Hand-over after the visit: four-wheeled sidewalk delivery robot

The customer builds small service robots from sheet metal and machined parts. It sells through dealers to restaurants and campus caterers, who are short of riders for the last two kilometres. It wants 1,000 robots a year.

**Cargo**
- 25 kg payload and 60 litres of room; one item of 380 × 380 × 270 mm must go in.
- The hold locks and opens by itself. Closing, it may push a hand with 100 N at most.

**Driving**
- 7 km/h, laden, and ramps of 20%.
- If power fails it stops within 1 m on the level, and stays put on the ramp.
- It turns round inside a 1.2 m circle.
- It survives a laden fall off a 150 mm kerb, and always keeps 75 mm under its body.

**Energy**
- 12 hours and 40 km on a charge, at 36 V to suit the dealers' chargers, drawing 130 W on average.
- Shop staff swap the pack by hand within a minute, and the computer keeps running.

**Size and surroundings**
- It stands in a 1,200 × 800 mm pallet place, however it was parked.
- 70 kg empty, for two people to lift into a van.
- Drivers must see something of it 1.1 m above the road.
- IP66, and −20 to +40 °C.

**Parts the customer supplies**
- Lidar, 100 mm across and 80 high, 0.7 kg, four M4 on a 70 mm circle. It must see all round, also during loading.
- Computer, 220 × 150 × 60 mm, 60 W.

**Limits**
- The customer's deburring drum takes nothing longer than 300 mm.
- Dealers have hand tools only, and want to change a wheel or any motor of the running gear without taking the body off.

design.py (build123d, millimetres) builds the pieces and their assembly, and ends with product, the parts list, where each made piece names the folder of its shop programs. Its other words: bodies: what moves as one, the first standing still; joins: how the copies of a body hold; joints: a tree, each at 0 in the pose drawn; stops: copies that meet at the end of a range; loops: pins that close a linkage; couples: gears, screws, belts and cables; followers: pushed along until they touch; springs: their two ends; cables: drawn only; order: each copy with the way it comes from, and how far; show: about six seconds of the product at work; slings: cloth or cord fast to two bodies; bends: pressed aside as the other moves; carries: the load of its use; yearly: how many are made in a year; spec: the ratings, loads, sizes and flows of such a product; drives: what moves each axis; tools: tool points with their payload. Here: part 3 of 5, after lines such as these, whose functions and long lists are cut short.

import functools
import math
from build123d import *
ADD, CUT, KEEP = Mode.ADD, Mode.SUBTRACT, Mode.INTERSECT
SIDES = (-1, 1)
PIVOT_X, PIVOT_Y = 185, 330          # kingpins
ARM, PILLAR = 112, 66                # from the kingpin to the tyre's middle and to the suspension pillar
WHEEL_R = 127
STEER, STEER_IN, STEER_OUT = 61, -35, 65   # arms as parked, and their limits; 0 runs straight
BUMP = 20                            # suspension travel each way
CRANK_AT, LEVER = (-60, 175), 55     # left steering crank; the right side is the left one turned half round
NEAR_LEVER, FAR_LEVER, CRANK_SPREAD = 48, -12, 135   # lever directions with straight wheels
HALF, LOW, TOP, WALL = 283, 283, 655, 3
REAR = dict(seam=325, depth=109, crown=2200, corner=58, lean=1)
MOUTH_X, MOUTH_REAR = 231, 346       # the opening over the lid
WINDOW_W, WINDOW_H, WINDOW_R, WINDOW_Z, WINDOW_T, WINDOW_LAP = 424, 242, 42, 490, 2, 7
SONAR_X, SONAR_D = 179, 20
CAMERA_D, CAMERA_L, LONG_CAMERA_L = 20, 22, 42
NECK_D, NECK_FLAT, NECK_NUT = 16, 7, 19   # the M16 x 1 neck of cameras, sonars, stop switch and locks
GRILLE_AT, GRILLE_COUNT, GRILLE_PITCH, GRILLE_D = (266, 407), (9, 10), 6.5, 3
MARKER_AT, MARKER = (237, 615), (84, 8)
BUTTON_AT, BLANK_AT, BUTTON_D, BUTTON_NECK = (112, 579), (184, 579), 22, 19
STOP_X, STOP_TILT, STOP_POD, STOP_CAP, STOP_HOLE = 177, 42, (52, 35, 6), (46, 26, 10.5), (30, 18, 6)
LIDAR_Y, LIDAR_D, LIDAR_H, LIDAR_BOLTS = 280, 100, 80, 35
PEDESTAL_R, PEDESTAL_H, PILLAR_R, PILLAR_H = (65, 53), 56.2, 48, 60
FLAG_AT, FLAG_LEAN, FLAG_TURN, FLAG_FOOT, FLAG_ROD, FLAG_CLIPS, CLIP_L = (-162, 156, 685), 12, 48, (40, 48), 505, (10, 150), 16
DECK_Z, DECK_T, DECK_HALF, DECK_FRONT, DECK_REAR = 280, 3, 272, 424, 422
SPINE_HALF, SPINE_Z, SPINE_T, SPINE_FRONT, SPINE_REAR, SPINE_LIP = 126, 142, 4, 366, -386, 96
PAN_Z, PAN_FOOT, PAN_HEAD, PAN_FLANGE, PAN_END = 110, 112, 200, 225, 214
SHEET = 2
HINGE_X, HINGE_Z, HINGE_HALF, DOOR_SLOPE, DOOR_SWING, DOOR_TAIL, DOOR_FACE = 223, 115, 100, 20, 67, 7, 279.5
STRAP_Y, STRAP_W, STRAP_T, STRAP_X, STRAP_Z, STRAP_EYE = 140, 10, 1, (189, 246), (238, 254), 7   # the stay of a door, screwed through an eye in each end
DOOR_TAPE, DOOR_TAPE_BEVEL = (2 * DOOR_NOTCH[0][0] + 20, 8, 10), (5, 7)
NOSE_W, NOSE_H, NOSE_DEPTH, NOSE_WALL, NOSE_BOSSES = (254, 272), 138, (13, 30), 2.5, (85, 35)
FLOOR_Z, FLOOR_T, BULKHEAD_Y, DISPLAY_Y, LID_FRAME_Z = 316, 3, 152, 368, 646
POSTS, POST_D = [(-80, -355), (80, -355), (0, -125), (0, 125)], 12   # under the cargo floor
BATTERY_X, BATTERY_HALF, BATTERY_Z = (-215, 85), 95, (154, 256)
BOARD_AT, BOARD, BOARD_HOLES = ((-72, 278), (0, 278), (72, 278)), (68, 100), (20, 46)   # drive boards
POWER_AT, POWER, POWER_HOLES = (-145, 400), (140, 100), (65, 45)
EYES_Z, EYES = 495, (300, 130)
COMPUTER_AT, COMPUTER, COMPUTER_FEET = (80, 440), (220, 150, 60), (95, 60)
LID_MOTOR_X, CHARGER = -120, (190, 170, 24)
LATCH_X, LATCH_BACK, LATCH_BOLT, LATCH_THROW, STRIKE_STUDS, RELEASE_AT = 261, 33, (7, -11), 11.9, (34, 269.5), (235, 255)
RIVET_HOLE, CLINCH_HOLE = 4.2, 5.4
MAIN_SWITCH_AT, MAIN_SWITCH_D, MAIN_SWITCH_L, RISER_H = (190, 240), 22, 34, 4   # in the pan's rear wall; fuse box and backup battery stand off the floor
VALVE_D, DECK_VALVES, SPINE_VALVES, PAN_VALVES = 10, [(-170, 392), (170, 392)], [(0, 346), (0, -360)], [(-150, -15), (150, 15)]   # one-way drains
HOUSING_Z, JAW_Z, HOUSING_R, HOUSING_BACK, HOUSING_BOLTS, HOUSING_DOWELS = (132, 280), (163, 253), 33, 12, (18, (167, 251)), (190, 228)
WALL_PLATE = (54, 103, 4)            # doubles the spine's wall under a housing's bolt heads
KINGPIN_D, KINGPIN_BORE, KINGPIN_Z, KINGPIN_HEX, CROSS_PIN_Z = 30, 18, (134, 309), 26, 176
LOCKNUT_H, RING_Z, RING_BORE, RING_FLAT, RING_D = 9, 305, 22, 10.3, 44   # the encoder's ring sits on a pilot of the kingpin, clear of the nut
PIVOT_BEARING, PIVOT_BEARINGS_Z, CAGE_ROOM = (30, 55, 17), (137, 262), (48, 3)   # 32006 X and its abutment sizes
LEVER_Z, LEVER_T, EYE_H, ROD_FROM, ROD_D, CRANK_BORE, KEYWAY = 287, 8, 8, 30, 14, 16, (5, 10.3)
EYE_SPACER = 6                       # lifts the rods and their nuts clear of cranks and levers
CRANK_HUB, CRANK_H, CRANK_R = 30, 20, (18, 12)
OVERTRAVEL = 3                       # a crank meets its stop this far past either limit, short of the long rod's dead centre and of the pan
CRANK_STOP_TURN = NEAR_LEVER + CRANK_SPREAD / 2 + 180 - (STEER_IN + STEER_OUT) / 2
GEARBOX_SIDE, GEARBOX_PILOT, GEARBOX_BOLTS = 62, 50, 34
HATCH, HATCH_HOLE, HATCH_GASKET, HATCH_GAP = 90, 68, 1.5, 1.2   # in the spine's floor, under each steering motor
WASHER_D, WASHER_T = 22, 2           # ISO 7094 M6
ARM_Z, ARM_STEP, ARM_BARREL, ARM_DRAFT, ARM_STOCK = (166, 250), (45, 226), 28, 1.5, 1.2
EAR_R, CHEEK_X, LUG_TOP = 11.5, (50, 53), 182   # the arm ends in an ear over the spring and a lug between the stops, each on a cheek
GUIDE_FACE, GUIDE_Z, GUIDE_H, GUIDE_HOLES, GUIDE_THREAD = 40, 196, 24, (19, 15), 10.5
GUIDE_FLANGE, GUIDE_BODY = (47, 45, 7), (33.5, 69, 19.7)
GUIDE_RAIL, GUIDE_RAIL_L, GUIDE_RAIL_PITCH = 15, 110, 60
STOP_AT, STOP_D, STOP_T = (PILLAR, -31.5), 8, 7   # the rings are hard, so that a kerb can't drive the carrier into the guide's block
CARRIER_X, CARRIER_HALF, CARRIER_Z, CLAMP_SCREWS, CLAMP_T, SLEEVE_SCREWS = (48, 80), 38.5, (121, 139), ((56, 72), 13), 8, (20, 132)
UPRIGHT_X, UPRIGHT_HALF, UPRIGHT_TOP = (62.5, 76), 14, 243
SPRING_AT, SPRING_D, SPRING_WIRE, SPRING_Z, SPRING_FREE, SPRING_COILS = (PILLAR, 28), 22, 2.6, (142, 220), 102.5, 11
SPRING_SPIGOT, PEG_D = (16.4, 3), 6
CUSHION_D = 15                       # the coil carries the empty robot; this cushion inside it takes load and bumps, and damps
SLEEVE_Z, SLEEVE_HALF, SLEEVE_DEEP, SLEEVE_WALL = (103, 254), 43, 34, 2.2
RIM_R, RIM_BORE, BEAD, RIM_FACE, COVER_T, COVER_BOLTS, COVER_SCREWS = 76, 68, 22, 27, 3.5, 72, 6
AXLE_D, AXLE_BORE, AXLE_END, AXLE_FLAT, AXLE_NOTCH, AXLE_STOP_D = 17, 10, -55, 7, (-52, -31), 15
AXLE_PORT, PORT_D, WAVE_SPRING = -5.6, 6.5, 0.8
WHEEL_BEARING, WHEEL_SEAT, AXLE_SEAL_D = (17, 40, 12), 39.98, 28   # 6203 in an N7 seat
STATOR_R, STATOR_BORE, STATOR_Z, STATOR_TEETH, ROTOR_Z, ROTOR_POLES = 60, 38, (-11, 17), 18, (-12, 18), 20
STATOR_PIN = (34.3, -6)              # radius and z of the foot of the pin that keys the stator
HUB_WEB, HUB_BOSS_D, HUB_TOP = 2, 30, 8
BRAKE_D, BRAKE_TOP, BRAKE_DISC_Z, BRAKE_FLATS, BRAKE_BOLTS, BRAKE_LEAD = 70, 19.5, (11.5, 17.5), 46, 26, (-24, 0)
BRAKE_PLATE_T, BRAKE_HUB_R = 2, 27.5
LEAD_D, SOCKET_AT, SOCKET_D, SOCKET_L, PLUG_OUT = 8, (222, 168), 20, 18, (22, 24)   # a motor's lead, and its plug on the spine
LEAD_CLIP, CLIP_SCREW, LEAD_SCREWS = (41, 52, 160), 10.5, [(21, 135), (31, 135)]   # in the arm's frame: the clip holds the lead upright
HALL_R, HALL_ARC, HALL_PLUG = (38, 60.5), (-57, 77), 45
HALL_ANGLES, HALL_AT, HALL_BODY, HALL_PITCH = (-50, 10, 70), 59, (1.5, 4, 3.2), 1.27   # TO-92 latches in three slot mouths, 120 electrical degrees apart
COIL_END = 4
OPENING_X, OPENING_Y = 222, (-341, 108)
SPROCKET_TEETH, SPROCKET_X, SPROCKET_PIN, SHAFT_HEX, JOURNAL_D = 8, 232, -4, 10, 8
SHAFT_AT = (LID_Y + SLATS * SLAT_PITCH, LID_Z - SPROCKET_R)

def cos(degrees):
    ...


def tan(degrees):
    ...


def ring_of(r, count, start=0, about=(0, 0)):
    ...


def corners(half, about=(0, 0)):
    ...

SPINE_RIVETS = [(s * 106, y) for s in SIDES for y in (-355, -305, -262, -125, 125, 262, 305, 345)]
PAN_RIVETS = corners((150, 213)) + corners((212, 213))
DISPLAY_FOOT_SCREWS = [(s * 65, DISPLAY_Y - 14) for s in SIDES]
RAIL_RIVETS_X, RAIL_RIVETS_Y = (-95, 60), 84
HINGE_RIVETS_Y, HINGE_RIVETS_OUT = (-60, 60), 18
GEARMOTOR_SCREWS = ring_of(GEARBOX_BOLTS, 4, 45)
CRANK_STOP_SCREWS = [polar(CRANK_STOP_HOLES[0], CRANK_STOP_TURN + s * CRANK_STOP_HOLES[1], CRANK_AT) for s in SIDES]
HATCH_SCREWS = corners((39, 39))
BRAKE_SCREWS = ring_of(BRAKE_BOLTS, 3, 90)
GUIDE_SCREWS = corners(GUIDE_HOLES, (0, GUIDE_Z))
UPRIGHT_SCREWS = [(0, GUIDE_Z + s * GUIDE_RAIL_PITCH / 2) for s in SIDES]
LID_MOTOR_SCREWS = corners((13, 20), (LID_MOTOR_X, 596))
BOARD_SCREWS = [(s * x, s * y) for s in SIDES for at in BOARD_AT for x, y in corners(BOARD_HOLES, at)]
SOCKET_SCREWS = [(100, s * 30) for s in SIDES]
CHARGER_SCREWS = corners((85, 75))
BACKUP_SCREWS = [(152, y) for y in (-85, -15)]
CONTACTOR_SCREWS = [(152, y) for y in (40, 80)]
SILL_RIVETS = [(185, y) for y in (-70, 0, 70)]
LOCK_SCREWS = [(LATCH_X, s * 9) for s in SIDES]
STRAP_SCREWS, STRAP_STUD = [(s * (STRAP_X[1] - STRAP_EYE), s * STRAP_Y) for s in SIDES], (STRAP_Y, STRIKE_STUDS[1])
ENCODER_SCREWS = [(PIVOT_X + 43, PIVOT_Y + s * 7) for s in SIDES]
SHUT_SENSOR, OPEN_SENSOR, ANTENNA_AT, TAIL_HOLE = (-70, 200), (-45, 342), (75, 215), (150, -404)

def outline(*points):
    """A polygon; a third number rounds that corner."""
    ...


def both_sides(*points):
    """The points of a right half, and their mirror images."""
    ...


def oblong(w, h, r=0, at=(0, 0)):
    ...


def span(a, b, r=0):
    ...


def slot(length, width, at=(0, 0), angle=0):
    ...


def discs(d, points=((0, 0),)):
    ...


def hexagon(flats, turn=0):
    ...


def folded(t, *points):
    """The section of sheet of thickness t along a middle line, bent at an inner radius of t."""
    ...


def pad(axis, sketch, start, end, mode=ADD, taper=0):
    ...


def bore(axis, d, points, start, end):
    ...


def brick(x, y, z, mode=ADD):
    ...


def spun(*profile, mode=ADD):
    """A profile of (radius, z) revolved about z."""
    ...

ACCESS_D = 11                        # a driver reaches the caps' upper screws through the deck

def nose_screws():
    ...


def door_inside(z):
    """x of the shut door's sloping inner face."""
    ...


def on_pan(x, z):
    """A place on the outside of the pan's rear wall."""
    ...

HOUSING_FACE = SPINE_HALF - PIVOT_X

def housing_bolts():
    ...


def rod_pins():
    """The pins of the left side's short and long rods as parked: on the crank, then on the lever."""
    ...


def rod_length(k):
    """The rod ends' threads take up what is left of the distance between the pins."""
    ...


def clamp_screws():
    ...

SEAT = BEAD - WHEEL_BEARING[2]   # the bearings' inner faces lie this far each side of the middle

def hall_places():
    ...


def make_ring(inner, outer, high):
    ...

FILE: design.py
def make_main_switch():
    r = MAIN_SWITCH_D / 2
    with BuildPart() as p:
        spun((0, -MAIN_SWITCH_L), (r, -MAIN_SWITCH_L), (r, 0), (r + 2, 0), (r + 2, 1.5), (r, 3), (0, 3))
        pad("z", oblong(1.5, 8), 3, -3, CUT)
    return p.part


SIDE_TAPE_Y = (-REAR["seam"], OPENING_Y[1] + 9)


def make_rear_tape():
    """It lies on the lid frame, under the edge of the rear cap."""
    with BuildPart() as p:
        brick((-MOUTH_X - 11, MOUTH_X + 11), (-MOUTH_REAR - 11, SIDE_TAPE_Y[0]), (0, 5))
        brick((-MOUTH_X - 1, MOUTH_X + 1), (-MOUTH_REAR - 1, 0), (0, 5), CUT)
    return p.part


def make_foam(length, width, high):
    with BuildPart() as p:
        pad("z", oblong(length, width), 0, high)
    return p.part


def make_door_tape():
    """It shuts on the deck's edge; y is down, and its bevel lies along the slot's seal."""
    (length, width, high), (drop, deep) = DOOR_TAPE, DOOR_TAPE_BEVEL
    top, foot = -width / 2, width / 2
    with BuildPart() as p:
        pad("x", outline((foot, 0), (foot, high), (top + drop, high), (top, high - deep), (top, 0)), -length / 2, length / 2)
    return p.part


def make_locknut():
    with BuildPart() as p:
        add(make_ring(25, 38, LOCKNUT_H))
        for x, y in ring_of(19, 4):
            pad("z", oblong(5, 5, at=(x, y)), 0, LOCKNUT_H, CUT)
    return p.part


def make_encoder_ring():
    with BuildPart() as p:
        pad("z", discs(RING_D) - (discs(RING_BORE) & span((-20, RING_FLAT + 0.03), (-20, 20))), 0, KINGPIN_Z[1] - RING_Z)
    return p.part


def make_ball_race(outer):
    (d, big, high), r = WHEEL_BEARING, 12.25 if outer else 12.2
    edge = big / 2 if outer else d / 2
    with BuildPart() as p:
        spun((edge, 0), (r, 0), (r, high / 2 - 2), (r + 2, high / 2), (r, high / 2 + 2), (r, high), (edge, high))
    return p.part


def make_taper_race(outer):
    (d, big, high), gap = PIVOT_BEARING, 0.05 if outer else -0.05
    edge = big / 2 if outer else d / 2
    with BuildPart() as p:
        spun((edge, 0), (24 + gap, 0), (21.6 + gap, high), (edge, high))
    return p.part


def make_dust_cap():
    with BuildPart() as p:
        spun((0, 0), (PIVOT_BEARING[1] / 2 + 0.3, 0), (PIVOT_BEARING[1] / 2 + 0.3, 4.5), (26, 4.5), (26, 1.2), (0, 1.2))
    return p.part


def make_grommet():
    with BuildPart() as p:
        spun((2, -1.5), (4, -1.5), (4.8, 0), (4, 0), (4, DECK_T), (6, DECK_T), (6, DECK_T + 1.5), (2, DECK_T + 1.5))
    return p.part


def make_o_ring(r=67):
    with BuildPart() as p:
        Torus(r, 1)
    return p.part


def make_stator():
    (low, high), pitch = STATOR_Z, 360 / STATOR_TEETH
    with BuildSketch() as iron:
        Circle(STATOR_R)
        Circle(STATOR_R - 2.5, mode=CUT)
        with PolarLocations(STATOR_R - 1, STATOR_TEETH, pitch / 2):
            Rectangle(6, 2.5, mode=CUT)
        with PolarLocations(49.5, STATOR_TEETH):
            Rectangle(18, 8)
        with Locations(*[Rot(0, 0, 180 - angle) * Pos(HALL_AT + 0.7, 0) for angle in HALL_ANGLES]):   # seats of the Hall latches
            Rectangle(HALL_BODY[0] + 1.5, HALL_BODY[1] + 0.1, mode=CUT)
        Circle(42)
        Circle(STATOR_BORE, mode=CUT)
        with Locations((0, STATOR_BORE)):
            Rectangle(4.05, 5, mode=CUT)
    with BuildSketch() as coils:
        with PolarLocations(49.8, STATOR_TEETH):
            Rectangle(13, 14)
    with BuildPart() as p:
        pad("z", iron.sketch, low, high)
        pad("z", coils.sketch, low - COIL_END, high + COIL_END)
    return p.part


def make_rotor():
    with BuildSketch() as s:
        Circle(RIM_BORE - 0.03)
        Circle(63.5, mode=CUT)
        with PolarLocations(62.3, ROTOR_POLES):
            Rectangle(3.2, 17)
    with BuildPart() as p:
        pad("z", s.sketch, *ROTOR_Z)
    return p.part


def make_hall_latch():
    """Its legs stand in the board, and its body reaches past the coils' ends to the air gap."""
    thick, wide, high = HALL_BODY
    with BuildPart() as p:
        pad("z", oblong(thick, wide), -COIL_END - 0.5, -COIL_END - 0.5 - high)
        pad("z", discs(0.5, [(0, k * HALL_PITCH) for k in (-1, 0, 1)]), -COIL_END - 0.5, 2)
    return p.part


def brake_plates():
    low, high = BRAKE_DISC_Z
    return (low, low + BRAKE_PLATE_T), (high - BRAKE_PLATE_T, high)


def make_brake():
    """Springs clamp its two discs; current in its coil lets go."""
    r, inner = BRAKE_D / 2, BRAKE_HUB_R + 0.5
    with BuildPart() as p:
        spun((HUB_BOSS_D / 2 + 0.1, HUB_WEB), (r, HUB_WEB), (r, BRAKE_TOP), (inner, BRAKE_TOP), (inner, SEAT - 1), (HUB_BOSS_D / 2 + 0.1, SEAT - 1))
        for low, high in brake_plates():
            bore("z", BRAKE_D - 2.8, [(0, 0)], low - 0.1, high + 0.1)
        bore("z", 3, BRAKE_SCREWS, HUB_WEB, HUB_WEB + 6)
    return p.part


def make_brake_disc():
    with BuildPart() as p:
        pad("z", discs(2 * BRAKE_HUB_R), *BRAKE_DISC_Z)
        for plate in brake_plates():
            pad("z", discs(BRAKE_D - 3), *plate)
        pad("z", discs(52) & oblong(BRAKE_FLATS + 0.1, 60), *BRAKE_DISC_Z, CUT)
    return p.part


def make_motor_socket():
    """Its flange bears on z = 0."""
    with BuildPart() as p:
        spun((0, -SOCKET_L), (SOCKET_D / 2, -SOCKET_L), (SOCKET_D / 2, 0), (13, 0), (13, 3), (8, 3), (8, 12), (0, 12))
    return p.part


def make_motor_plug():
    """It sits on the socket, and the lead leaves along +x."""
    out, reach = PLUG_OUT
    with BuildPart() as p:
        spun((8, 3), (11, 3), (11, out + 8, 3), (0, out + 8), (0, 13), (8, 13))
        pad("x", discs(13, [(0, out)]), 0, reach)
    return p.part


def make_cross_pin():
    """Its pilot is at z = 0; the ridges beside its grooves stand over size."""
    with BuildPart() as p:
        spun((0, 0), (3.2, 0), (3.97, 1.5), (3.97, 4), (4.04, 5), (4.04, 54), (3.4, 55), (0, 55))
    return p.part


def guide_groove(play):
    half, foot = GUIDE_RAIL / 2 + play, GUIDE_H
    head = foot - GUIDE_RAIL - play
    return outline(*both_sides((half, head), (half, head + 3), (half - 2, head + 5), (half, head + 7), (half, foot)))


def make_guide_block():
    """It lies on z = 0 and runs along y."""
    (wide, steel, flange), (cap, length, high) = GUIDE_FLANGE, GUIDE_BODY
    with BuildPart() as p:
        pad("z", oblong(cap, length), 0.5, high)
        for s in SIDES:
            brick((s * (GUIDE_HOLES[0] - 4), s * cap), (-steel / 2, steel / 2), (0, high), CUT)
        pad("z", oblong(wide, steel), 0, flange)
        pad("y", guide_groove(0.03), -length, length, CUT)
        bore("z", 4.3, corners(GUIDE_HOLES), 0, flange)
    return p.part


GUIDE_RAIL_HOLES = [(y, z - GUIDE_Z) for y, z in UPRIGHT_SCREWS]


def make_guide_rail():
    """Drawn as it lies in its block; it is tapped from its foot."""
    with BuildPart() as p:
        pad("y", guide_groove(0), -GUIDE_RAIL_L / 2, GUIDE_RAIL_L / 2)
        bore("z", 5, GUIDE_RAIL_HOLES, GUIDE_H, GUIDE_H - 9)
    return p.part


STOP_L = LUG_TOP + BUMP + STOP_T - CARRIER_Z[1]


def make_stop_screw():
    """Its shoulder bears on z = 0."""
    with BuildPart() as p:
        spun((0, -11), (3, -11), (3, 0), (STOP_D / 2, 0), (STOP_D / 2, STOP_L), (6.5, STOP_L), (6.5, STOP_L + 5.5), (0, STOP_L + 5.5))
        pad("z", hexagon(4), STOP_L + 5.5, STOP_L + 2, CUT)
    return p.part


def make_spring_seat():
    """The spring stands on z = 0."""
    (d, high), under, peg = SPRING_SPIGOT, CARRIER_Z[1] - SPRING_Z[0], PEG_D / 2 + 0.03
    with BuildPart() as p:
        spun((0, under - 8), (peg - 0.5, under - 8), (peg, under - 7), (peg, under), (SPRING_D / 2, under), (SPRING_D / 2, 0), (d / 2, 0), (d / 2, high), (0, high))
    return p.part


def make_cushion():
    """It hangs from z = 0 by its peg."""
    low, peg = SPRING_Z[0] + SPRING_SPIGOT[1] - SPRING_Z[1], ARM_STEP[1] - SPRING_Z[1]
    with BuildPart() as p:
        spun((0, low), (CUSHION_D / 2, low), (CUSHION_D / 2, 0), (PEG_D / 2, 0), (PEG_D / 2, peg), (0, peg))
    return p.part


def make_lead_elbow():
    """Its stem is sealed in the axle's end at z = 0; the cores are potted in it, and the lead leaves along +y."""
    bend = LEAD_CLIP[0] - ARM - AXLE_END
    with BuildPart() as p:
        spun((LEAD_D / 2, 10), (AXLE_BORE / 2, 10), (AXLE_BORE / 2, 0), (7, 0), (7, bend - 5.5, 1.5), (0, bend - 5.5), (0, bend - 4.5), (LEAD_D / 2, bend - 4.5))
        bore("y", LEAD_D - 0.1, [(0, bend)], 0, 8)
    return p.part


def make_lead_clip():
    """It lies on z = 0, with the lead along y."""
    loop = CARRIER_X[0] - SHEET - LEAD_CLIP[0]
    with BuildPart() as p:
        pad("y", discs(2 * loop, [(0, loop)]) + span((0, CLIP_SCREW + 5.5), (0, 1.6)) - discs(LEAD_D, [(0, loop)]), -6, 6)
        bore("z", 4.3, [(CLIP_SCREW, 0)], 0, 1.6)
    return p.part


def make_steering_gearmotor():
    """Its flange lies on z = 0."""
    with BuildPart() as p:
        spun((0, -130), (25, -130), (25, -118), (28.5, -118), (28.5, -72), (30, -72), (30, 0), (GEARBOX_PILOT / 2, 0), (GEARBOX_PILOT / 2, 2.5), (0, 2.5))
        pad("z", oblong(GEARBOX_SIDE, GEARBOX_SIDE, 5), 0, -14)
        bore("z", 22.1, [(0, 0)], 2.5, -12)
        bore("z", 5, GEARMOTOR_SCREWS, 0, -10)
    return p.part


OUTPUT_TOP = LEVER_Z - DECK_Z + CRANK_H - 0.3


def make_steering_output():
    seat, top = LEVER_Z - DECK_Z, OUTPUT_TOP
    with BuildPart() as p:
        spun((0, -11.9), (11, -11.9), (11, seat), (CRANK_BORE / 2 - 0.01, seat), (CRANK_BORE / 2 - 0.01, top), (0, top))
        brick((5, 10), (-2.49, 2.49), (seat, top))
        bore("z", 5, [(0, 0)], top, top - 12.5)
    return p.part


def make_rod_end():
    """The eye lies at the origin and the shank along +x."""
    with BuildPart() as p:
        pad("z", discs(24), -3, 3)
        pad("x", discs(8), 10, ROD_FROM + 12)
        Sphere(6.55, mode=CUT)
    return p.part


def make_rod_ball():
    with BuildPart() as p:
        Sphere(6.5)
        pad("z", discs(14), -EYE_H / 2, EYE_H / 2, KEEP)
        bore("z", 8.04, [(0, 0)], -8, 8)
    return p.part


def make_unit(size, holes=(), d=4, depth=8, r=4):
    """A boxed unit that stands on z = 0, with tapped holes in its base."""
    with BuildPart() as p:
        pad("z", oblong(size[0], size[1], r), 0, size[2])
        if holes:
            bore("z", d, holes, 0, depth)
    return p.part


def about(points):
    """The middle of a hole pattern, and the holes about it."""
    x, y = (sum(v) / len(points) for v in zip(*points))
    return (x, y), [(a - x, b - y) for a, b in points]


def make_computer():
    with BuildPart() as p:
        add(make_unit(COMPUTER, corners(COMPUTER_FEET)))
        for x in range(-92, 93, 12):
            brick((x - 3.5, x + 3.5), (-40, 75), (COMPUTER[2] - 18, COMPUTER[2]), CUT)
    return p.part


def make_rubber_mount():
    with BuildPart() as p:
        spun((2, 0), (7.5, 0), (7.5, 10), (2, 10), (2, 16), (0, 16), (0, 7), (2, 7))
    return p.part


def make_battery():
    (near, far), (low, high), half = BATTERY_X, BATTERY_Z, BATTERY_HALF
    with BuildPart() as p:
        pad("x", span((-half, half), (low, high), 3), near, far)
        brick((near, far), (-half - 5, half + 5), (low, low + 8))
        pad("x", slot(110, 26, (0, high - 30)), near, near + 22, CUT)
    return p.part


def make_door_latch():
    """It hangs from z = 0, with its mouth toward +x and its bolt along y."""
    with BuildPart() as p:
        brick((-14.5, 14.5), (-26, 14), (0, -19))
        brick((-LATCH_BACK, -14.5), (-26, 28), (0, -19))   # its gearmotor
        brick((-11.5, 15), (-3.5, 3.5), (-1.5, -20), CUT)
        bore("y", 6.1, [LATCH_BOLT], -24, 9)
        bore("z", 4, about(LOCK_SCREWS)[1], 0, -7)
    return p.part


def make_latch_bolt():
    """Its tapered nose finds the strike and draws the door in."""
    with BuildPart() as p:
        spun((0, 0), (3, 0), (3, 17), (1.5, 20), (0, 20))
    return p.part


def make_door_strike():
    """Drawn as it lies in the shut latch; slots for bolt and studs take up 1.5 mm each way."""
    back, (wide, z) = DOOR_FACE - SHEET - LATCH_X, STRIKE_STUDS
    with BuildPart() as p:
        pad("x", span((-wide - 7, wide + 7), (-2, -19), 2), back - 1.9, back)
        pad("x", Sketch() + [slot(7.5, 4.5, (s * wide, z - DECK_Z), 90) for s in SIDES], back - 2, back, CUT)
        pad("y", span((-9, back), (-3.5, -18.5)), -2, 2)
        pad("y", slot(9.2, 6.4, LATCH_BOLT, 90), -2, 2, CUT)
    return p.part


def make_door_strap():
    """It lies in a loop between the deck and the shut door."""
    (low, high), (loop, drop), under = STRAP_Z, STRAP_X, DECK_Z - STRAP_T / 2
    slope, door = door_inside(low) - STRAP_T / 2 / cos(DOOR_SLOPE), DOOR_FACE - SHEET - STRAP_T / 2
    way = ((drop - 2 * STRAP_EYE, under), (drop, under), (drop, high), (loop, high), (loop, low), (slope, low),
           (door, low + (door - slope) / tan(DOOR_SLOPE)), (door, STRAP_STUD[1] + STRAP_EYE))
    with BuildPart() as p:
        pad("y", folded(STRAP_T, *way), STRAP_Y - STRAP_W / 2, STRAP_Y + STRAP_W / 2)
        bore("z", 4.3, STRAP_SCREWS[1:], DECK_Z - STRAP_T, DECK_Z)
        bore("x", 4.3, [STRAP_STUD], door - STRAP_T, door + STRAP_T)
    return p.part


def make_hinge_leaf(fixed):
    """A piano hinge along y; the fixed leaf points to -x, the moving one to +x, both under the pin."""
    way, part = (-1 if fixed else 1), 2 * HINGE_HALF / 5
    with BuildPart() as p:
        brick((way * 3.6, way * 26), (-HINGE_HALF, HINGE_HALF), (-3, -1.5))
        for k in range(not fixed, 5, 2):
            y = k * part - HINGE_HALF + 0.05 * (k > 0), (k + 1) * part - HINGE_HALF - 0.05 * (k < 4)
            pad("y", discs(6), *y)
            brick((0, way * 4), y, (-3, -1.5))
        pad("y", discs(3 if fixed else 3.1), -HINGE_HALF, HINGE_HALF, ADD if fixed else CUT)
        bore("z", RIVET_HOLE, [(way * HINGE_RIVETS_OUT, y) for y in HINGE_RIVETS_Y], -3, 0)
    return p.part


def make_lid_gearmotor():
    """Its hollow output lies along x through the origin, and its foot faces -y."""
    foot, holes = BULKHEAD_Y + SHEET - SHAFT_AT[0], [(x - LID_MOTOR_X, z - SHAFT_AT[1]) for x, z in LID_MOTOR_SCREWS]
    with BuildPart() as p:
        pad("x", span((foot, 24), (-38, 24), 6), -20, 20)
        pad("y", discs(36, [(0, -19)]), 24, 101)
        bore("x", 20.1, [(0, 0)], -20, 20)
        bore("y", 4, holes, foot, foot + 8)
    return p.part


def make_lid_output():
    with BuildPart() as p:
        pad("x", discs(20), -22, 22)
        for s in SIDES:
            pad("x", discs(24), s * 20.1, s * 22)
        pad("x", hexagon(SHAFT_HEX + 0.04, 30), -22, 22, CUT)
    return p.part


def make_proximity_sensor():
    """Its flange bears on z = 0, and it looks along -z."""
    with BuildPart() as p:
        pad("z", discs(8), 0, -25)
        pad("z", hexagon(12), 0, 4)
    return p.part


def make_short_sensor():
    with BuildPart() as p:
        pad("z", discs(8), 0, 22)
        pad("z", hexagon(12), 0, -2.5)
    return p.part


def necked(length, *head):
    """A threaded neck with its flat under z = 0, and the profile of the head that bears on the panel."""
    spun((0, -length), (NECK_D / 2, -length), (NECK_D / 2, 0), *head)
    brick((-NECK_D, NECK_D), (NECK_FLAT, NECK_D), (-length, 0), CUT)


def make_camera(length):
    """It looks along +z."""
    with BuildPart() as p:
        necked(length, (CAMERA_D / 2, 0), (CAMERA_D / 2, 1), (8.5, 2), (7, 2), (7, 1), (4, 2), (0, 2.4))
    return p.part


def make_release_lock():
    with BuildPart() as p:
        necked(20, (10, 0), (10, 1.5), (8.5, 3), (0, 3))
        pad("z", oblong(1.5, 8), 3, -3, CUT)
    return p.part


def make_port_glass(d):
    with BuildPart() as p:
        spun((0, -WINDOW_T), (d / 2, -WINDOW_T), (d / 2, 0), (d / 2 + 1.5, 0), (d / 2 + 1.2, 0.8), (d / 2 - 2, 0.8), (d / 2 - 2, 0.2), (0, 0.2))
    return p.part


def make_drain_tube(d, wall, length):
    """It hangs by its flange from z = 0."""
    r = d / 2
    with BuildPart() as p:
        spun((r - wall, -length), (r, -length), (r, 0), (r + 1.5 * wall, 0), (r + 1.5 * wall, 0.8 * wall), (r - wall, 0.8 * wall))
    return p.part


def make_deck_plug():
    with BuildPart() as p:
        r = ACCESS_D / 2
        spun((0, -1.2), (r + 1.5, -1.2), (r + 1.5, 0), (r, 0), (r, DECK_T), (r + 0.6, DECK_T), (r - 0.5, DECK_T + 1.5), (0, DECK_T + 1.5))
    return p.part


def make_sonar():
    with BuildPart() as p:
        spun((0, -20), (NECK_D / 2, -20), (NECK_D / 2, 0), (SONAR_D / 2, 0), (SONAR_D / 2, 1), (8.2, 1), (8.2, 0.5), (7.6, 0.5), (7.6, 1.1), (0, 1.1))
    return p.part


def make_lidar():
    with BuildPart() as p:
        pad("z", discs(LIDAR_D - 1), 0, LIDAR_H - 10)
        bore("z", 4, ring_of(LIDAR_BOLTS, 4), 0, 8)
    return p.part


def make_lidar_cap():
    with BuildPart() as p:
        pad("z", discs(LIDAR_D), LIDAR_H - 10, LIDAR_H)
        fillet(p.edges().sort_by(Axis.Z)[-1], 3)
    return p.part


def make_hood_pillar():
    with BuildPart() as p:
        pad("z", hexagon(10), 0, PILLAR_H)
        pad("z", discs(6), PILLAR_H, PILLAR_H + 16)
        bore("z", 6, [(0, 0)], 0, 14)
    return p.part


def make_flag_foot():
    upright, bent = FLAG_FOOT
    with BuildPart() as p:
        spun((0, -12), (3, -12), (3, 0), (9, 0), (9, 3), (6.5, 6), (6.5, upright), (0, upright))
        with Locations((0, 0, upright)):
            Sphere(6.5)
        with Locations(Pos(0, 0, upright) * Rot(0, -FLAG_LEAN, 0)):
            Cone(6.5, 5, bent, align=(Align.CENTER, Align.CENTER, Align.MIN))
            with Locations((0, 0, bent)):
                Cylinder(3.03, 40, mode=CUT)
    return p.part


def make_speaker():
    """Its closed frame is sealed to the panel all round the grille."""
    across, high = ((count - 1) * GRILLE_PITCH + 8 for count in GRILLE_COUNT)
    with BuildPart() as p:
        pad("z", oblong(across + 10, high + 10, 7), 0, -4)
        spun((0, -4), (28, -4), (16, -14), (16, -21), (0, -21))
        pad("z", oblong(across, high, 2), 0, -1.5, CUT)
        spun((0, -5), (10, -6), (24, -1.5), (0, -1.5), mode=CUT)
    return p.part


def make_marker():
    with BuildPart() as p:
        pad("z", slot(MARKER[0] - 0.1, MARKER[1] - 0.1), -12, 0.6)
        pad("z", slot(MARKER[0] + 7, MARKER[1] + 4), -WALL - 2, -WALL)
    return p.part


def make_button():
    with BuildPart() as p:
        spun((0, -20), (BUTTON_NECK / 2, -20), (BUTTON_NECK / 2, 0), (BUTTON_D / 2, 0), (BUTTON_D / 2, 1.5), (9.5, 2.5), (8.5, 1.5), (0, 3))
    return p.part


def make_blank_cap():
    with BuildPart() as p:
        spun((0, -9), (BUTTON_NECK / 2, -9), (BUTTON_NECK / 2, 0), (BUTTON_D / 2, 0), (BUTTON_D / 2, 0.5), (BUTTON_D / 2 - 1, 1), (0, 1))
    return p.part


def make_stop_switch():
    with BuildPart() as p:
        pad("z", oblong(*STOP_CAP[:2], 7), 3, STOP_CAP[2])
        fillet(p.faces().sort_by(Axis.Z)[-1].edges(), 3)
        necked(20, (11, 0), (11, 3), (0, 3))
    return p.part


# ================================================================ Layout: where each copy lies, what it moves with, and when it goes in
PLACES, BODIES, JOINS, ORDER = {}, {"chassis": []}, [], []
JOINTS, LOOPS, STOPS, SPRINGS, BENDS, SLINGS, DRIVES, CABLES = [], [], [], [], [], [], [], []
X, Y, Z = (1, 0, 0), (0, 1, 0), (0, 0, 1)
LEFT, BACK, DOWN = (-1, 0, 0), (0, -1, 0), (0, 0, -1)
HERE, FREE = Location(), "free"


def facing(point, z_dir, x_dir=None):
    return Location(Plane(point, x_dir=x_dir or (Y if abs(z_dir[0]) > 0.9 else X), z_dir=z_dir))


def looking(point, way):
    """Level, with its own y upward."""
    return facing(point, way, (-way[1], way[0], 0))


def spot(frame, *point):
    return [round(v, 4) for v in (frame * Pos(*point)).position]


def heading(frame, way):
    return [round(a - b, 4) for a, b in zip(spot(frame, *way), spot(frame, 0, 0, 0))]


def copy_of(piece, place, body):
    PLACES.setdefault(piece, []).append(place)
    BODIES.setdefault(body, []).append(f"{piece}-{len(PLACES[piece])}")
    return BODIES[body][-1]


def put(steps, piece, places, way=Z, travel=40, body="chassis", then=(), **joins):
    """Adds copies in one step. way is in the first copy's own frame, and then lists further moves outward; press="Rim-1" joins each to that copy."""
    many = isinstance(places, list)
    places = places if many else [places]
    names = [copy_of(piece, place, body) for place in places]
    out = heading(places[0], way)
    steps.append({"put": names, "path": [[v * travel for v in out], *map(list, then)]} if then else {"put": names, "from": out, "travel": travel})
    JOINS.extend([name, other, kind] for name in names for kind, other in joins.items())
    return names if many else names[0]


def put_unit(steps, parts, way=Z, travel=40):
    """Adds the parts (piece, place, body) of one bought unit in one step."""
    names = [copy_of(*part) for part in parts]
    steps.append({"put": names, "from": heading(parts[0][1], way), "travel": travel})
    return names


def put_group(steps, name, inner, way, travel):
    steps += [{"group": name, "steps": inner}, {"put": ["@" + name], "from": list(way), "travel": travel}]


def fasten(steps, piece, way, level, points, frame=HERE, body="chassis", travel=30, then=()):
    """Fasteners whose heads bear at that level and look that way."""
    axis = [abs(v) for v in way].index(1)
    return put(steps, piece, [frame * facing((*p[:axis], level, *p[axis:]), way) for p in points], Z, travel, body, then)


def mount(steps, piece, place, wall, nut="Neck nut", neck=25):
    """A panel device goes in from outside as far as its flange, and a nut clamps it from inside."""
    put(steps, piece, place, Z, 45)
    put(steps, nut, place * facing((0, 0, -wall), DOWN), Z, neck)


def joint(name, kind, on, moves, at, axis, limits=None, **more):
    JOINTS.append({"name": name, "type": kind, "on": on, "moves": moves, "at": list(at), "axis": list(axis), **({"range": list(limits)} if limits else {}), **more})


def cable(d, *route, finish="black rubber"):
    """A cable along straight runs, with bends of three diameters; a body's name holds for the points after it, and FREE for a loop that nothing holds."""
    body, points = "chassis", []
    for item in route:
        if isinstance(item, str):
            body = item
        else:
            points.append((body, Vector(*item)))
    runs = [(b[1] - a[1]).normalized() for a, b in zip(points, points[1:])]
    through = [(*points[0], runs[0])]
    for (body, corner), before, after in zip(points[1:], runs, runs[1:]):
        lead = 3.05 * d * tan(before.get_angle(after) / 2)
        through += [(body, corner - before * lead, before)] + [(body, corner + after * lead, after)] * (lead > 0.01)
    through.append((*points[-1], runs[-1]))
    CABLES.append({"d": d, "finish": finish, "through": [[body, [round(v, 2) for v in p], [round(v, 3) for v in way]] for body, p, way in through if body != FREE]})


def motor_wheel(steps, name, w, end):
    """A hub motor with its tyre, built aside and pushed into its carrier."""
    carrier, wheel, built, core, cover = name + " carrier", name + " wheel", [], [], []
    rim = put(built, "Rim", w, body=wheel)
    rotor = put(built, "Rotor", w, DOWN, 50, wheel, glue=rim)
    put(built, "Tyre", w, DOWN, 60, wheel, press=rim)
    axle = put(core, "Axle", w, body=carrier)
    for s in SIDES:
        put(core, "Lead sleeve", w * facing((s * LEAD_D / 2, 0, AXLE_PORT), (s, 0, 0)), Z, 15, carrier, glue=axle)
    hub = put(core, "Stator hub", w, Z, 40, carrier, press=axle)
    put(core, "Stator pin", w * facing((0, *STATOR_PIN), Y), Z, 15, carrier, press=hub)
    put_unit(core, [("Brake", w, carrier), ("Brake disc", w, wheel)], Z, 30)
    fasten(core, "Screw M3x8", DOWN, -HUB_WEB, BRAKE_SCREWS, w, carrier)
    stator = put(core, "Stator", w, Z, 40, carrier, press=hub)
    coils, sensors = STATOR_Z[0] - COIL_END, []
    face = w * Pos(0, 0, coils) * Rot(0, 180, 0)
    hall = put(sensors, "Hall board", face, body=carrier, glue=stator)
    put(sensors, "Hall latch", [face * place for place in hall_places()], DOWN, 10, carrier, solder=hall)
    put_group(core, name + " Hall board", sensors, heading(w, DOWN), 60)

    def bearing(inner_steps, z, way, seat):
        _, outer = put_unit(inner_steps, [("Wheel bearing inner", w * Pos(0, 0, z), carrier), ("Wheel bearing outer", w * Pos(0, 0, z), wheel)], way, 50)
        JOINS.append([outer, seat, "press"])

    bearing(built, SEAT, DOWN, rim)
    put_group(built, name + " stator", core, heading(w, DOWN), 70)
    put(built, "Wave spring", w * Pos(0, 0, -SEAT), DOWN, 60, carrier)
    lid = put(cover, "Side cover", w, body=wheel)
    bearing(cover, -BEAD, Z, lid)
    put(cover, "Axle seal", w * Pos(0, 0, -28), DOWN, 20, wheel, press=lid)
    put(cover, "Cover O-ring", w * Pos(0, 0, 2.85 - BEAD), Z, 20, wheel)
    put_group(built, name + " side cover", cover, heading(w, DOWN), 60)
    fasten(built, "Screw M4x12", DOWN, -BEAD - COVER_T, ring_of(COVER_BOLTS, COVER_SCREWS), w, wheel)
    put(built, "Lead elbow", w * Pos(0, 0, AXLE_END) * Rot(0, 0, 90 - 90 * end), DOWN, 15, carrier, glue=axle)   # bearing and seal pass over the straight lead first
    put(built, "Hub cap", w, Z, 20, wheel, snap=rim)
    put_group(steps, name + " motor", built, heading(w, Z), 60)
    joint(wheel, "hinge", carrier, wheel, spot(w, 0, 0, 0), heading(w, Z))
    DRIVES.append({"joint": wheel, "by": [stator, rotor], "rated": 9, "peak": 30, "speed": 1002, "brake": True})
    for k, colour in ((-1, "yellow rubber"), (0, "green rubber"), (1, "blue rubber")):   # one wire of 1.5 mm2 for each phase
        y, z = 1.2 * k, AXLE_PORT + (-0.7 if k else 1.35)
        way = ((0, y, z), (16, y, z), (26.5, 4 * k, z), (32.5, 8 * k, coils - 1.2), (48, 17 * k, coils - 1.2))
        cable(2.3, carrier, *[spot(w, *p) for p in (way if k else way[:1] + way[2:])], finish=colour)
    cable(2.4, carrier, *[spot(w, x, 1.1, z) for x, z in ((0, AXLE_PORT), (-26.5, AXLE_PORT), (-32.5, coils - 2.5), (2 - HALL_PLUG, coils - 2.5))])
    cable(1.6, carrier, spot(w, 0, -1.1, AXLE_PORT), spot(w, BRAKE_LEAD[0], -1.1, AXLE_PORT), spot(w, *BRAKE_LEAD, HUB_WEB), finish="red rubber")

def corner(name, housing_frame, k, end):
    """Housing, arm and suspension of one corner; k is the arm's frame."""
    arm, carrier, steps, slider = name + " arm", name + " carrier", [], []
    housing = put(steps, "Pivot housing", housing_frame)
    put(steps, "Housing dowel", [housing_frame * facing((HOUSING_FACE - SPINE_T, 0, z), X) for z in HOUSING_DOWELS], DOWN, 20, press=housing)
    cones, rings = [], []
    for z, up in ((PIVOT_BEARINGS_Z[0], Z), (PIVOT_BEARINGS_Z[1] + PIVOT_BEARING[2], DOWN)):
        race = housing_frame * facing((0, 0, z), up)
        put(steps, "Arm seal", race * Pos(0, 0, PIVOT_BEARING[2] + CAGE_ROOM[1]), DOWN, 30, press=housing)
        cone, cup = put_unit(steps, [("Pivot bearing cone", race, arm), ("Pivot bearing cup", race, "chassis")], DOWN, 30)
        JOINS.append([cup, housing, "press"])
        cones.append(cone)
        rings.append(put(steps, "Arm ring", race * Pos(0, 0, PIVOT_BEARING[2]), Z, 20, arm))   # rings and arm lie solid between the cones; the upper ring's grade sets the preload
    casting = put(steps, "Arm", k, X, 90, arm)
    kingpin = put(steps, "Kingpin", k, DOWN, 180, arm, press=cones[0])
    JOINS.extend([ring, kingpin, "glue"] for ring in rings)
    pin = put(steps, "Cross pin", k * facing((0, -27.5 * end, CROSS_PIN_Z), (0, end, 0)), Z, 70, arm, press=casting)
    JOINS.append([pin, kingpin, "press"])
    put(steps, "Kingpin cap", housing_frame * Pos(0, 0, HOUSING_Z[0]), DOWN, 10, press=housing)
    guide = k * facing((GUIDE_FACE, 0, GUIDE_Z), X)
    put_unit(steps, [("Guide block", guide, arm), ("Guide rail", guide, carrier)], Z, 45)
    fasten(steps, "Bolt M4x16", X, GUIDE_FACE + GUIDE_FLANGE[2], GUIDE_SCREWS, k, arm, 50)
    cushion = put(steps, "Cushion", k * Pos(*SPRING_AT, SPRING_Z[1]), DOWN, 20, arm, glue=casting)
    block = put(slider, "Carrier", k, body=carrier)
    bump = put(slider, "Rubber stop", k * Pos(*STOP_AT, CARRIER_Z[1]), Z, 10, carrier, glue=block)
    seat = put(slider, "Spring seat", k * Pos(*SPRING_AT, SPRING_Z[0]), Z, 20, carrier, press=block)
    spring = put(slider, "Spring", k * Pos(*SPRING_AT, SPRING_Z[0]), Z, 20, carrier)
    BENDS.append([cushion, seat])
    inside = CARRIER_X[0] - SHEET
    bracket = put(slider, "Lead bracket", k * facing((inside + SHEET * (end < 0), 0, 0), (end, 0, 0), (0, end, 0)), (0, 0, -end), 10, carrier)
    put(slider, "Clinch nut", k * facing((CARRIER_X[0], end * (LEAD_CLIP[1] + CLIP_SCREW), LEAD_CLIP[2]), X), Z, 10, carrier, press=bracket)
    fasten(slider, "Screw M4x8", LEFT, inside, [(end * y, z) for y, z in LEAD_SCREWS], k, carrier)
    put_group(steps, name + " slider", slider, DOWN, 110)
    fasten(steps, "Button M5x20", X, UPRIGHT_X[1], UPRIGHT_SCREWS, k, carrier)
    limiter = []
    screw = put(limiter, "Stop screw", k * Pos(*STOP_AT, CARRIER_Z[1]), body=carrier)
    droop = put(limiter, "Rubber stop", k * Pos(*STOP_AT, LUG_TOP + BUMP), DOWN, 75, carrier, press=screw)
    put_group(steps, name + " stop", limiter, Z, 60)
    put(steps, "Pillar cover", k * facing((CARRIER_X[1] + SLEEVE_WALL - SLEEVE_DEEP, 0, 0), X), Z, 40, carrier)
    fasten(steps, "Screw M4x8", X, CARRIER_X[1] + SLEEVE_WALL, [(s * SLEEVE_SCREWS[0], SLEEVE_SCREWS[1]) for s in SIDES], k, carrier)
    put_group(ORDER, name + " corner", steps, heading(housing_frame, X), 60)
    inner = HOUSING_FACE - SPINE_T
    put(ORDER, "Wall plate", housing_frame * facing((inner, 0, sum(HOUSING_BOLTS[1]) / 2), LEFT), Z, 30, then=[(0, 0, 160)])
    fasten(ORDER, "Bolt M8x20", LEFT, inner - WALL_PLATE[2], housing_bolts(), housing_frame, travel=50, then=[(0, 0, 160)])
    joint(name + " spring", "slide", arm, carrier, spot(k, GUIDE_FACE + GUIDE_H - GUIDE_RAIL / 2, 0, GUIDE_Z), Z, (-BUMP, BUMP))
    STOPS.extend([{"joint": name + " spring", "at": BUMP, "between": [bump, casting]}, {"joint": name + " spring", "at": -BUMP, "between": [droop, casting]}])
    SPRINGS.append({"copy": spring, "from": [carrier, spot(k, *SPRING_AT, SPRING_Z[0])], "to": [arm, spot(k, *SPRING_AT, SPRING_Z[1])]})


HALVES = (("left", HERE), ("right", Rot(0, 0, 180)))
# Name, the half it belongs to, +1 beside that half's crank or -1 far from it
CORNERS = (("front left", HERE, 1), ("rear left", HERE, -1), ("rear right", HALVES[1][1], 1), ("front right", HALVES[1][1], -1))
STEER_RANGE = (STEER_IN - STEER, STEER_OUT - STEER)


def arm_frame(half, end):
    return half * Pos(-PIVOT_X, end * PIVOT_Y) * Rot(0, 0, 180 - end * STEER)


def socket_place(half, end):
    """On the spine's wall, with x upward."""
    return half * facing((-SPINE_HALF, end * SOCKET_AT[0], SOCKET_AT[1]), LEFT, Z)


def latch_place(side):
    return Pos(side * LATCH_X, 0, DECK_Z) * Rot(0, 0, 90 - 90 * side)


def lay_chassis():
    spine = put(ORDER, "Spine", HERE)
    floor = SPINE_Z + SPINE_T
    put(ORDER, "Standoff", [Pos(*p, SPINE_Z) for p in BOARD_SCREWS], DOWN, 15, press=spine)
    for _, half in HALVES:
        put(ORDER, "Clinch nut", [half * Pos(*CRANK_AT, floor) * Pos(*p) for p in HATCH_SCREWS], Z, 10, then=[spot(half, 20, 0, 0), (0, 0, 150)], press=spine)
    put(ORDER, "Corner plug", [Pos(s * (SPINE_HALF - 7.5), y, SPINE_Z) for s in SIDES for y in (SPINE_REAR + 7.5, SPINE_FRONT - 7.5)], DOWN, 20, glue=spine)
    put(ORDER, "Drain valve", [Pos(*p, SPINE_Z) for p in SPINE_VALVES], DOWN, 10, press=spine)
    put(ORDER, "Front rail", HERE, LEFT, 300)
    put(ORDER, "Rear rail", Rot(0, 0, 180), X, 300)
    fasten(ORDER, "Rivet 4x7", Z, floor + 3, [(x, s * RAIL_RIVETS_Y) for x in RAIL_RIVETS_X for s in SIDES])
    put(ORDER, "Battery socket", Pos(*about(SOCKET_SCREWS)[0], floor), Z, 20)
    fasten(ORDER, "Screw M5x10", DOWN, SPINE_Z, SOCKET_SCREWS)
    for y, way in ((SPINE_FRONT, Y), (SPINE_REAR, BACK)):
        put(ORDER, "Nose cover", facing((0, y, DECK_Z - 0.5 - NOSE_H / 2), way, (-way[1], 0, 0)))
        fasten(ORDER, "Nose screw", (0, -way[1], 0), y - way[1] * SPINE_T, nose_screws())
    for name, half, end in CORNERS:
        joint(name + " pivot", "hinge", "chassis", name + " arm", spot(half, -PIVOT_X, end * PIVOT_Y, 208), (0, 0, -end), (STEER_RANGE[0] - 1, STEER_RANGE[1] + 1))
        corner(name, half * Pos(-PIVOT_X, end * PIVOT_Y) * Rot(0, 0, 180), arm_frame(half, end), end)
    for _, half in HALVES:
        for x, y in sorted(BOARD_AT, key=lambda at: -abs(at[0])):
            put(ORDER, "Drive board", half * Pos(x, y, SPINE_Z + 10), Z, 10, then=[spot(half, -x / 2, 0, 10), (0, 0, 150)])
    fasten(ORDER, "Screw M3x8", Z, SPINE_Z + 11.6, BOARD_SCREWS, travel=150)

    deck = []
    plate = put(deck, "Deck", HERE)
    put(deck, "Clinch nut", [facing((*p, DECK_Z), DOWN) for p in DISPLAY_FOOT_SCREWS], Z, 10, press=plate)
    put(deck, "Floor post", [Pos(*p, LOW) for p in POSTS])
    fasten(deck, "Screw M4x8", DOWN, DECK_Z, POSTS)
    for side, half in HALVES:
        place = half * Pos(*CRANK_AT, DECK_Z)
        by = put_unit(deck, [("Steering gearmotor", place, "chassis"), ("Steering output", place * Rot(0, 0, NEAR_LEVER - STEER), side + " crank")], DOWN, 30)
        fasten(deck, "Screw M5x10", Z, DECK_T, GEARMOTOR_SCREWS, place)
        stop = put(deck, "Crank stop", place * Pos(0, 0, DECK_T) * Rot(0, 0, CRANK_STOP_TURN), Z, 20)
        fasten(deck, "Screw M6x10", DOWN, DECK_Z, CRANK_STOP_SCREWS, half)
        joint(side + " steering", "hinge", "chassis", side + " crank", spot(place, 0, 0, 0), DOWN, STEER_RANGE)
        DRIVES.append({"joint": side + " steering", "by": by, "rated": 36, "peak": 64, "speed": 90, "brake": True})
        STOPS.extend({"joint": side + " steering", "at": limit + s * OVERTRAVEL, "between": [f"Crank-{len(PLACES['Crank stop'])}", stop]} for s, limit in zip(SIDES, STEER_RANGE))
    for s in SIDES:
        place, latch = latch_place(s), ("left" if s < 0 else "right") + " latch"
        by = put_unit(deck, [("Door latch", place, "chassis"), ("Latch bolt", place * facing((LATCH_BOLT[0], -12, LATCH_BOLT[1]), Y), latch)], DOWN)
        joint(latch, "slide", "chassis", latch, spot(place, LATCH_BOLT[0], 0, LATCH_BOLT[1]), heading(place, BACK), (0, LATCH_THROW))
        DRIVES.append({"joint": latch, "by": by, "rated": 60, "peak": 100, "speed": 24})
        fasten(deck, "Screw M4x8", Z, LOW, [(s * x, y) for x, y in LOCK_SCREWS])
        put(deck, "Encoder head", Pos(s * (about(ENCODER_SCREWS)[0][0] - 8), PIVOT_Y, LOW) * Rot(0, 0, 90 - 90 * s))
        fasten(deck, "Screw M3x8", DOWN, DECK_Z, [(s * x, y) for x, y in ENCODER_SCREWS])
    put(deck, "Grommet", Pos(*TAIL_HOLE, DECK_Z), snap=plate)
    put(deck, "Drain valve", [Pos(*p, DECK_Z) for p in DECK_VALVES], DOWN, 10, press=plate)
    put(deck, "Hatch rim", [half * Pos(0, 0, LOW) for _, half in HALVES], Z, 10, glue=plate)
    put(deck, "Tail lamp", facing((0, 3 - DECK_REAR, DECK_Z), DOWN), glue=plate)
    put_group(ORDER, "deck", deck, Z, 160)
    fasten(ORDER, "Rivet 4x7", Z, LOW, SPINE_RIVETS)
    for _, half in HALVES:   # a steering motor drops out through its hatch
        hatch, under = [], half * Pos(*CRANK_AT, SPINE_Z - HATCH_GAP)
        cover = put(hatch, "Hatch", under * Pos(0, 0, -SHEET))
        put(hatch, "Hatch gasket", under, Z, 10, glue=cover)
        put_group(ORDER, f"hatch {len(PLACES['Hatch'])}", hatch, DOWN, 20)
        fasten(ORDER, "Screw M4x12", DOWN, -SHEET, HATCH_SCREWS, under)

    pan = []
    tray = put(pan, "Pan", HERE)
    put(pan, "Drain valve", [Pos(*p, PAN_Z) for p in PAN_VALVES], DOWN, 10, press=tray)
    put(pan, "Riser", [Pos(*p, PAN_Z + SHEET) for p in CONTACTOR_SCREWS + BACKUP_SCREWS], Z, 10, glue=tray)
    mount(pan, "Main switch", on_pan(*MAIN_SWITCH_AT), SHEET, "Switch nut", 40)
    for _, half in HALVES:
        put(pan, "Door sill", half)
        fasten(pan, "Rivet 4x3.5", DOWN, PAN_Z, SILL_RIVETS, half)
        mount(pan, "Release lock", half * on_pan(*RELEASE_AT), SHEET)
    for piece, holes, up, screw in (("Charging receiver", CHARGER_SCREWS, 0, "Screw M4x8"), ("Contactor", CONTACTOR_SCREWS, RISER_H, "Screw M4x12")):
        put(pan, piece, Pos(*about(holes)[0], PAN_Z + SHEET + up))
        fasten(pan, screw, DOWN, PAN_Z, holes)
    put_group(ORDER, "pan", pan, DOWN, 180)
    fasten(ORDER, "Rivet 4x5", Z, LOW, PAN_RIVETS)
    for _, half, end in CORNERS:   # the nuts go in by the hatches over the drive boards
        put(ORDER, "Motor socket", socket_place(half, end), Z, 30)
        put(ORDER, "Socket nut", socket_place(half, end) * facing((0, 0, -SPINE_T), DOWN), Z, 16, then=[spot(half, 0, end * 50, 40), spot(half, 60, 0, 0), (0, 0, 120)])
    put(ORDER, "Backup battery", Pos(*about(BACKUP_SCREWS)[0], PAN_Z + SHEET + RISER_H), Z, 41, then=[(170, 0, 0)])   # it lifts over the sill and out of the right door
    fasten(ORDER, "Screw M4x12", DOWN, PAN_Z, BACKUP_SCREWS)


def lay_steering():
    top = LEVER_Z + LEVER_T
    eyes = top + EYE_SPACER + EYE_H / 2
    for n, (name, half, end) in enumerate(CORNERS, 1):
        k, arm = arm_frame(half, end), name + " arm"
        put(ORDER, "Kingpin spacer", k * Pos(0, 0, PIVOT_BEARINGS_Z[1] + PIVOT_BEARING[2]), body=arm)
        put(ORDER, "Arm seal", k * Pos(0, 0, DECK_Z), press="Deck-1")
        put(ORDER, "Lever", half * Pos(-PIVOT_X, end * PIVOT_Y, LEVER_Z) * Rot(0, 0, (NEAR_LEVER if end > 0 else FAR_LEVER) - end * STEER), body=arm)
        put(ORDER, "Locknut", k * Pos(0, 0, top), body=arm)
        if name.startswith("front"):
            put(ORDER, "Encoder ring", k * Pos(0, 0, RING_Z), body=arm, glue=f"Kingpin-{n}")
    for side, half in HALVES:
        crank, hub = side + " crank", half * Pos(*CRANK_AT, LEVER_Z) * Rot(0, 0, NEAR_LEVER - STEER)
        put(ORDER, "Crank", hub, body=crank)
        put(ORDER, "Wide washer", hub * Pos(0, 0, CRANK_H), body=crank)
        fasten(ORDER, "Screw M5x12", Z, CRANK_H + WASHER_T, [(0, 0)], hub, crank)
        arms = [name + " arm" for name, frame, _ in CORNERS if frame is half]
        for k, (piece, (a, b), arm) in enumerate(zip(("Short rod", "Long rod"), rod_pins(), arms)):
            rod, steps = f"{side} {piece.lower()}", []
            line = half * Pos((a[0] + b[0]) / 2, (a[1] + b[1]) / 2, eyes) * Rot(0, 0, math.degrees(math.atan2(b[1] - a[1], b[0] - a[0])))
            put(steps, piece, line * Rot(0, 90, 0), body=rod)
            for turn, body in ((0, crank), (180, arm)):
                eye = line * Rot(0, 0, turn) * Pos(-math.dist(a, b) / 2, 0, 0)
                end = []
                put_unit(end, [("Rod end", eye, rod), ("Rod end ball", eye, body)])
                put(end, "Thin nut", line * Rot(0, 0, turn) * facing((-rod_length(k) / 2, 0, 0), LEFT), DOWN, 25, rod)
                put_group(steps, f"{rod} end {turn}", end, heading(eye, LEFT), 20)
            for pin, body in ((a, crank), (b, arm)):
                put(ORDER, "Eye spacer", half * Pos(*pin, top), body=body)
            put_group(ORDER, rod, steps, Z, 40)
            fasten(ORDER, "Screw M8x22", Z, eyes + EYE_H / 2, [a], half, crank)
            fasten(ORDER, "Screw M8x22", Z, eyes + EYE_H / 2, [b], half, arm)
            joint(rod, "hinge", crank, rod, spot(half, *a, eyes), Z)
            LOOPS.append({"between": [rod, arm], "at": spot(half, *b, eyes), "axis": list(Z)})
    for name, half, end in CORNERS:
        k, flat = arm_frame(half, end), WHEEL_R - AXLE_FLAT
        motor_wheel(ORDER, name, k * Pos(ARM, 0, WHEEL_R) * Rot(0, 90, 0), end)
        put(ORDER, "Clamp plate", k * Pos(0, 0, flat - CLAMP_T), DOWN, 20, name + " carrier")
        fasten(ORDER, "Screw M5x20", DOWN, flat - CLAMP_T, clamp_screws(), k, name + " carrier")
        clip = k * facing((CARRIER_X[0] - SHEET, end * LEAD_CLIP[1], LEAD_CLIP[2]), LEFT, (0, end, 0))
        put(ORDER, "Lead clip", clip, Z, 10, name + " carrier")
        fasten(ORDER, "Screw M4x8", Z, 1.6, [(CLIP_SCREW, 0)], clip, name + " carrier")
        put(ORDER, "Motor plug", socket_place(half, end), Z, 15)


def across(x):
    """For a flat piece drawn in (y, z) that lies across x."""
    return facing((x, 0, 0), X)


POWER_PLACE = facing((POWER_AT[0], BULKHEAD_Y + 10, POWER_AT[1]), Y, LEFT)
EYES_PLACE = facing((0, DISPLAY_Y + 16, EYES_Z), Y, LEFT)
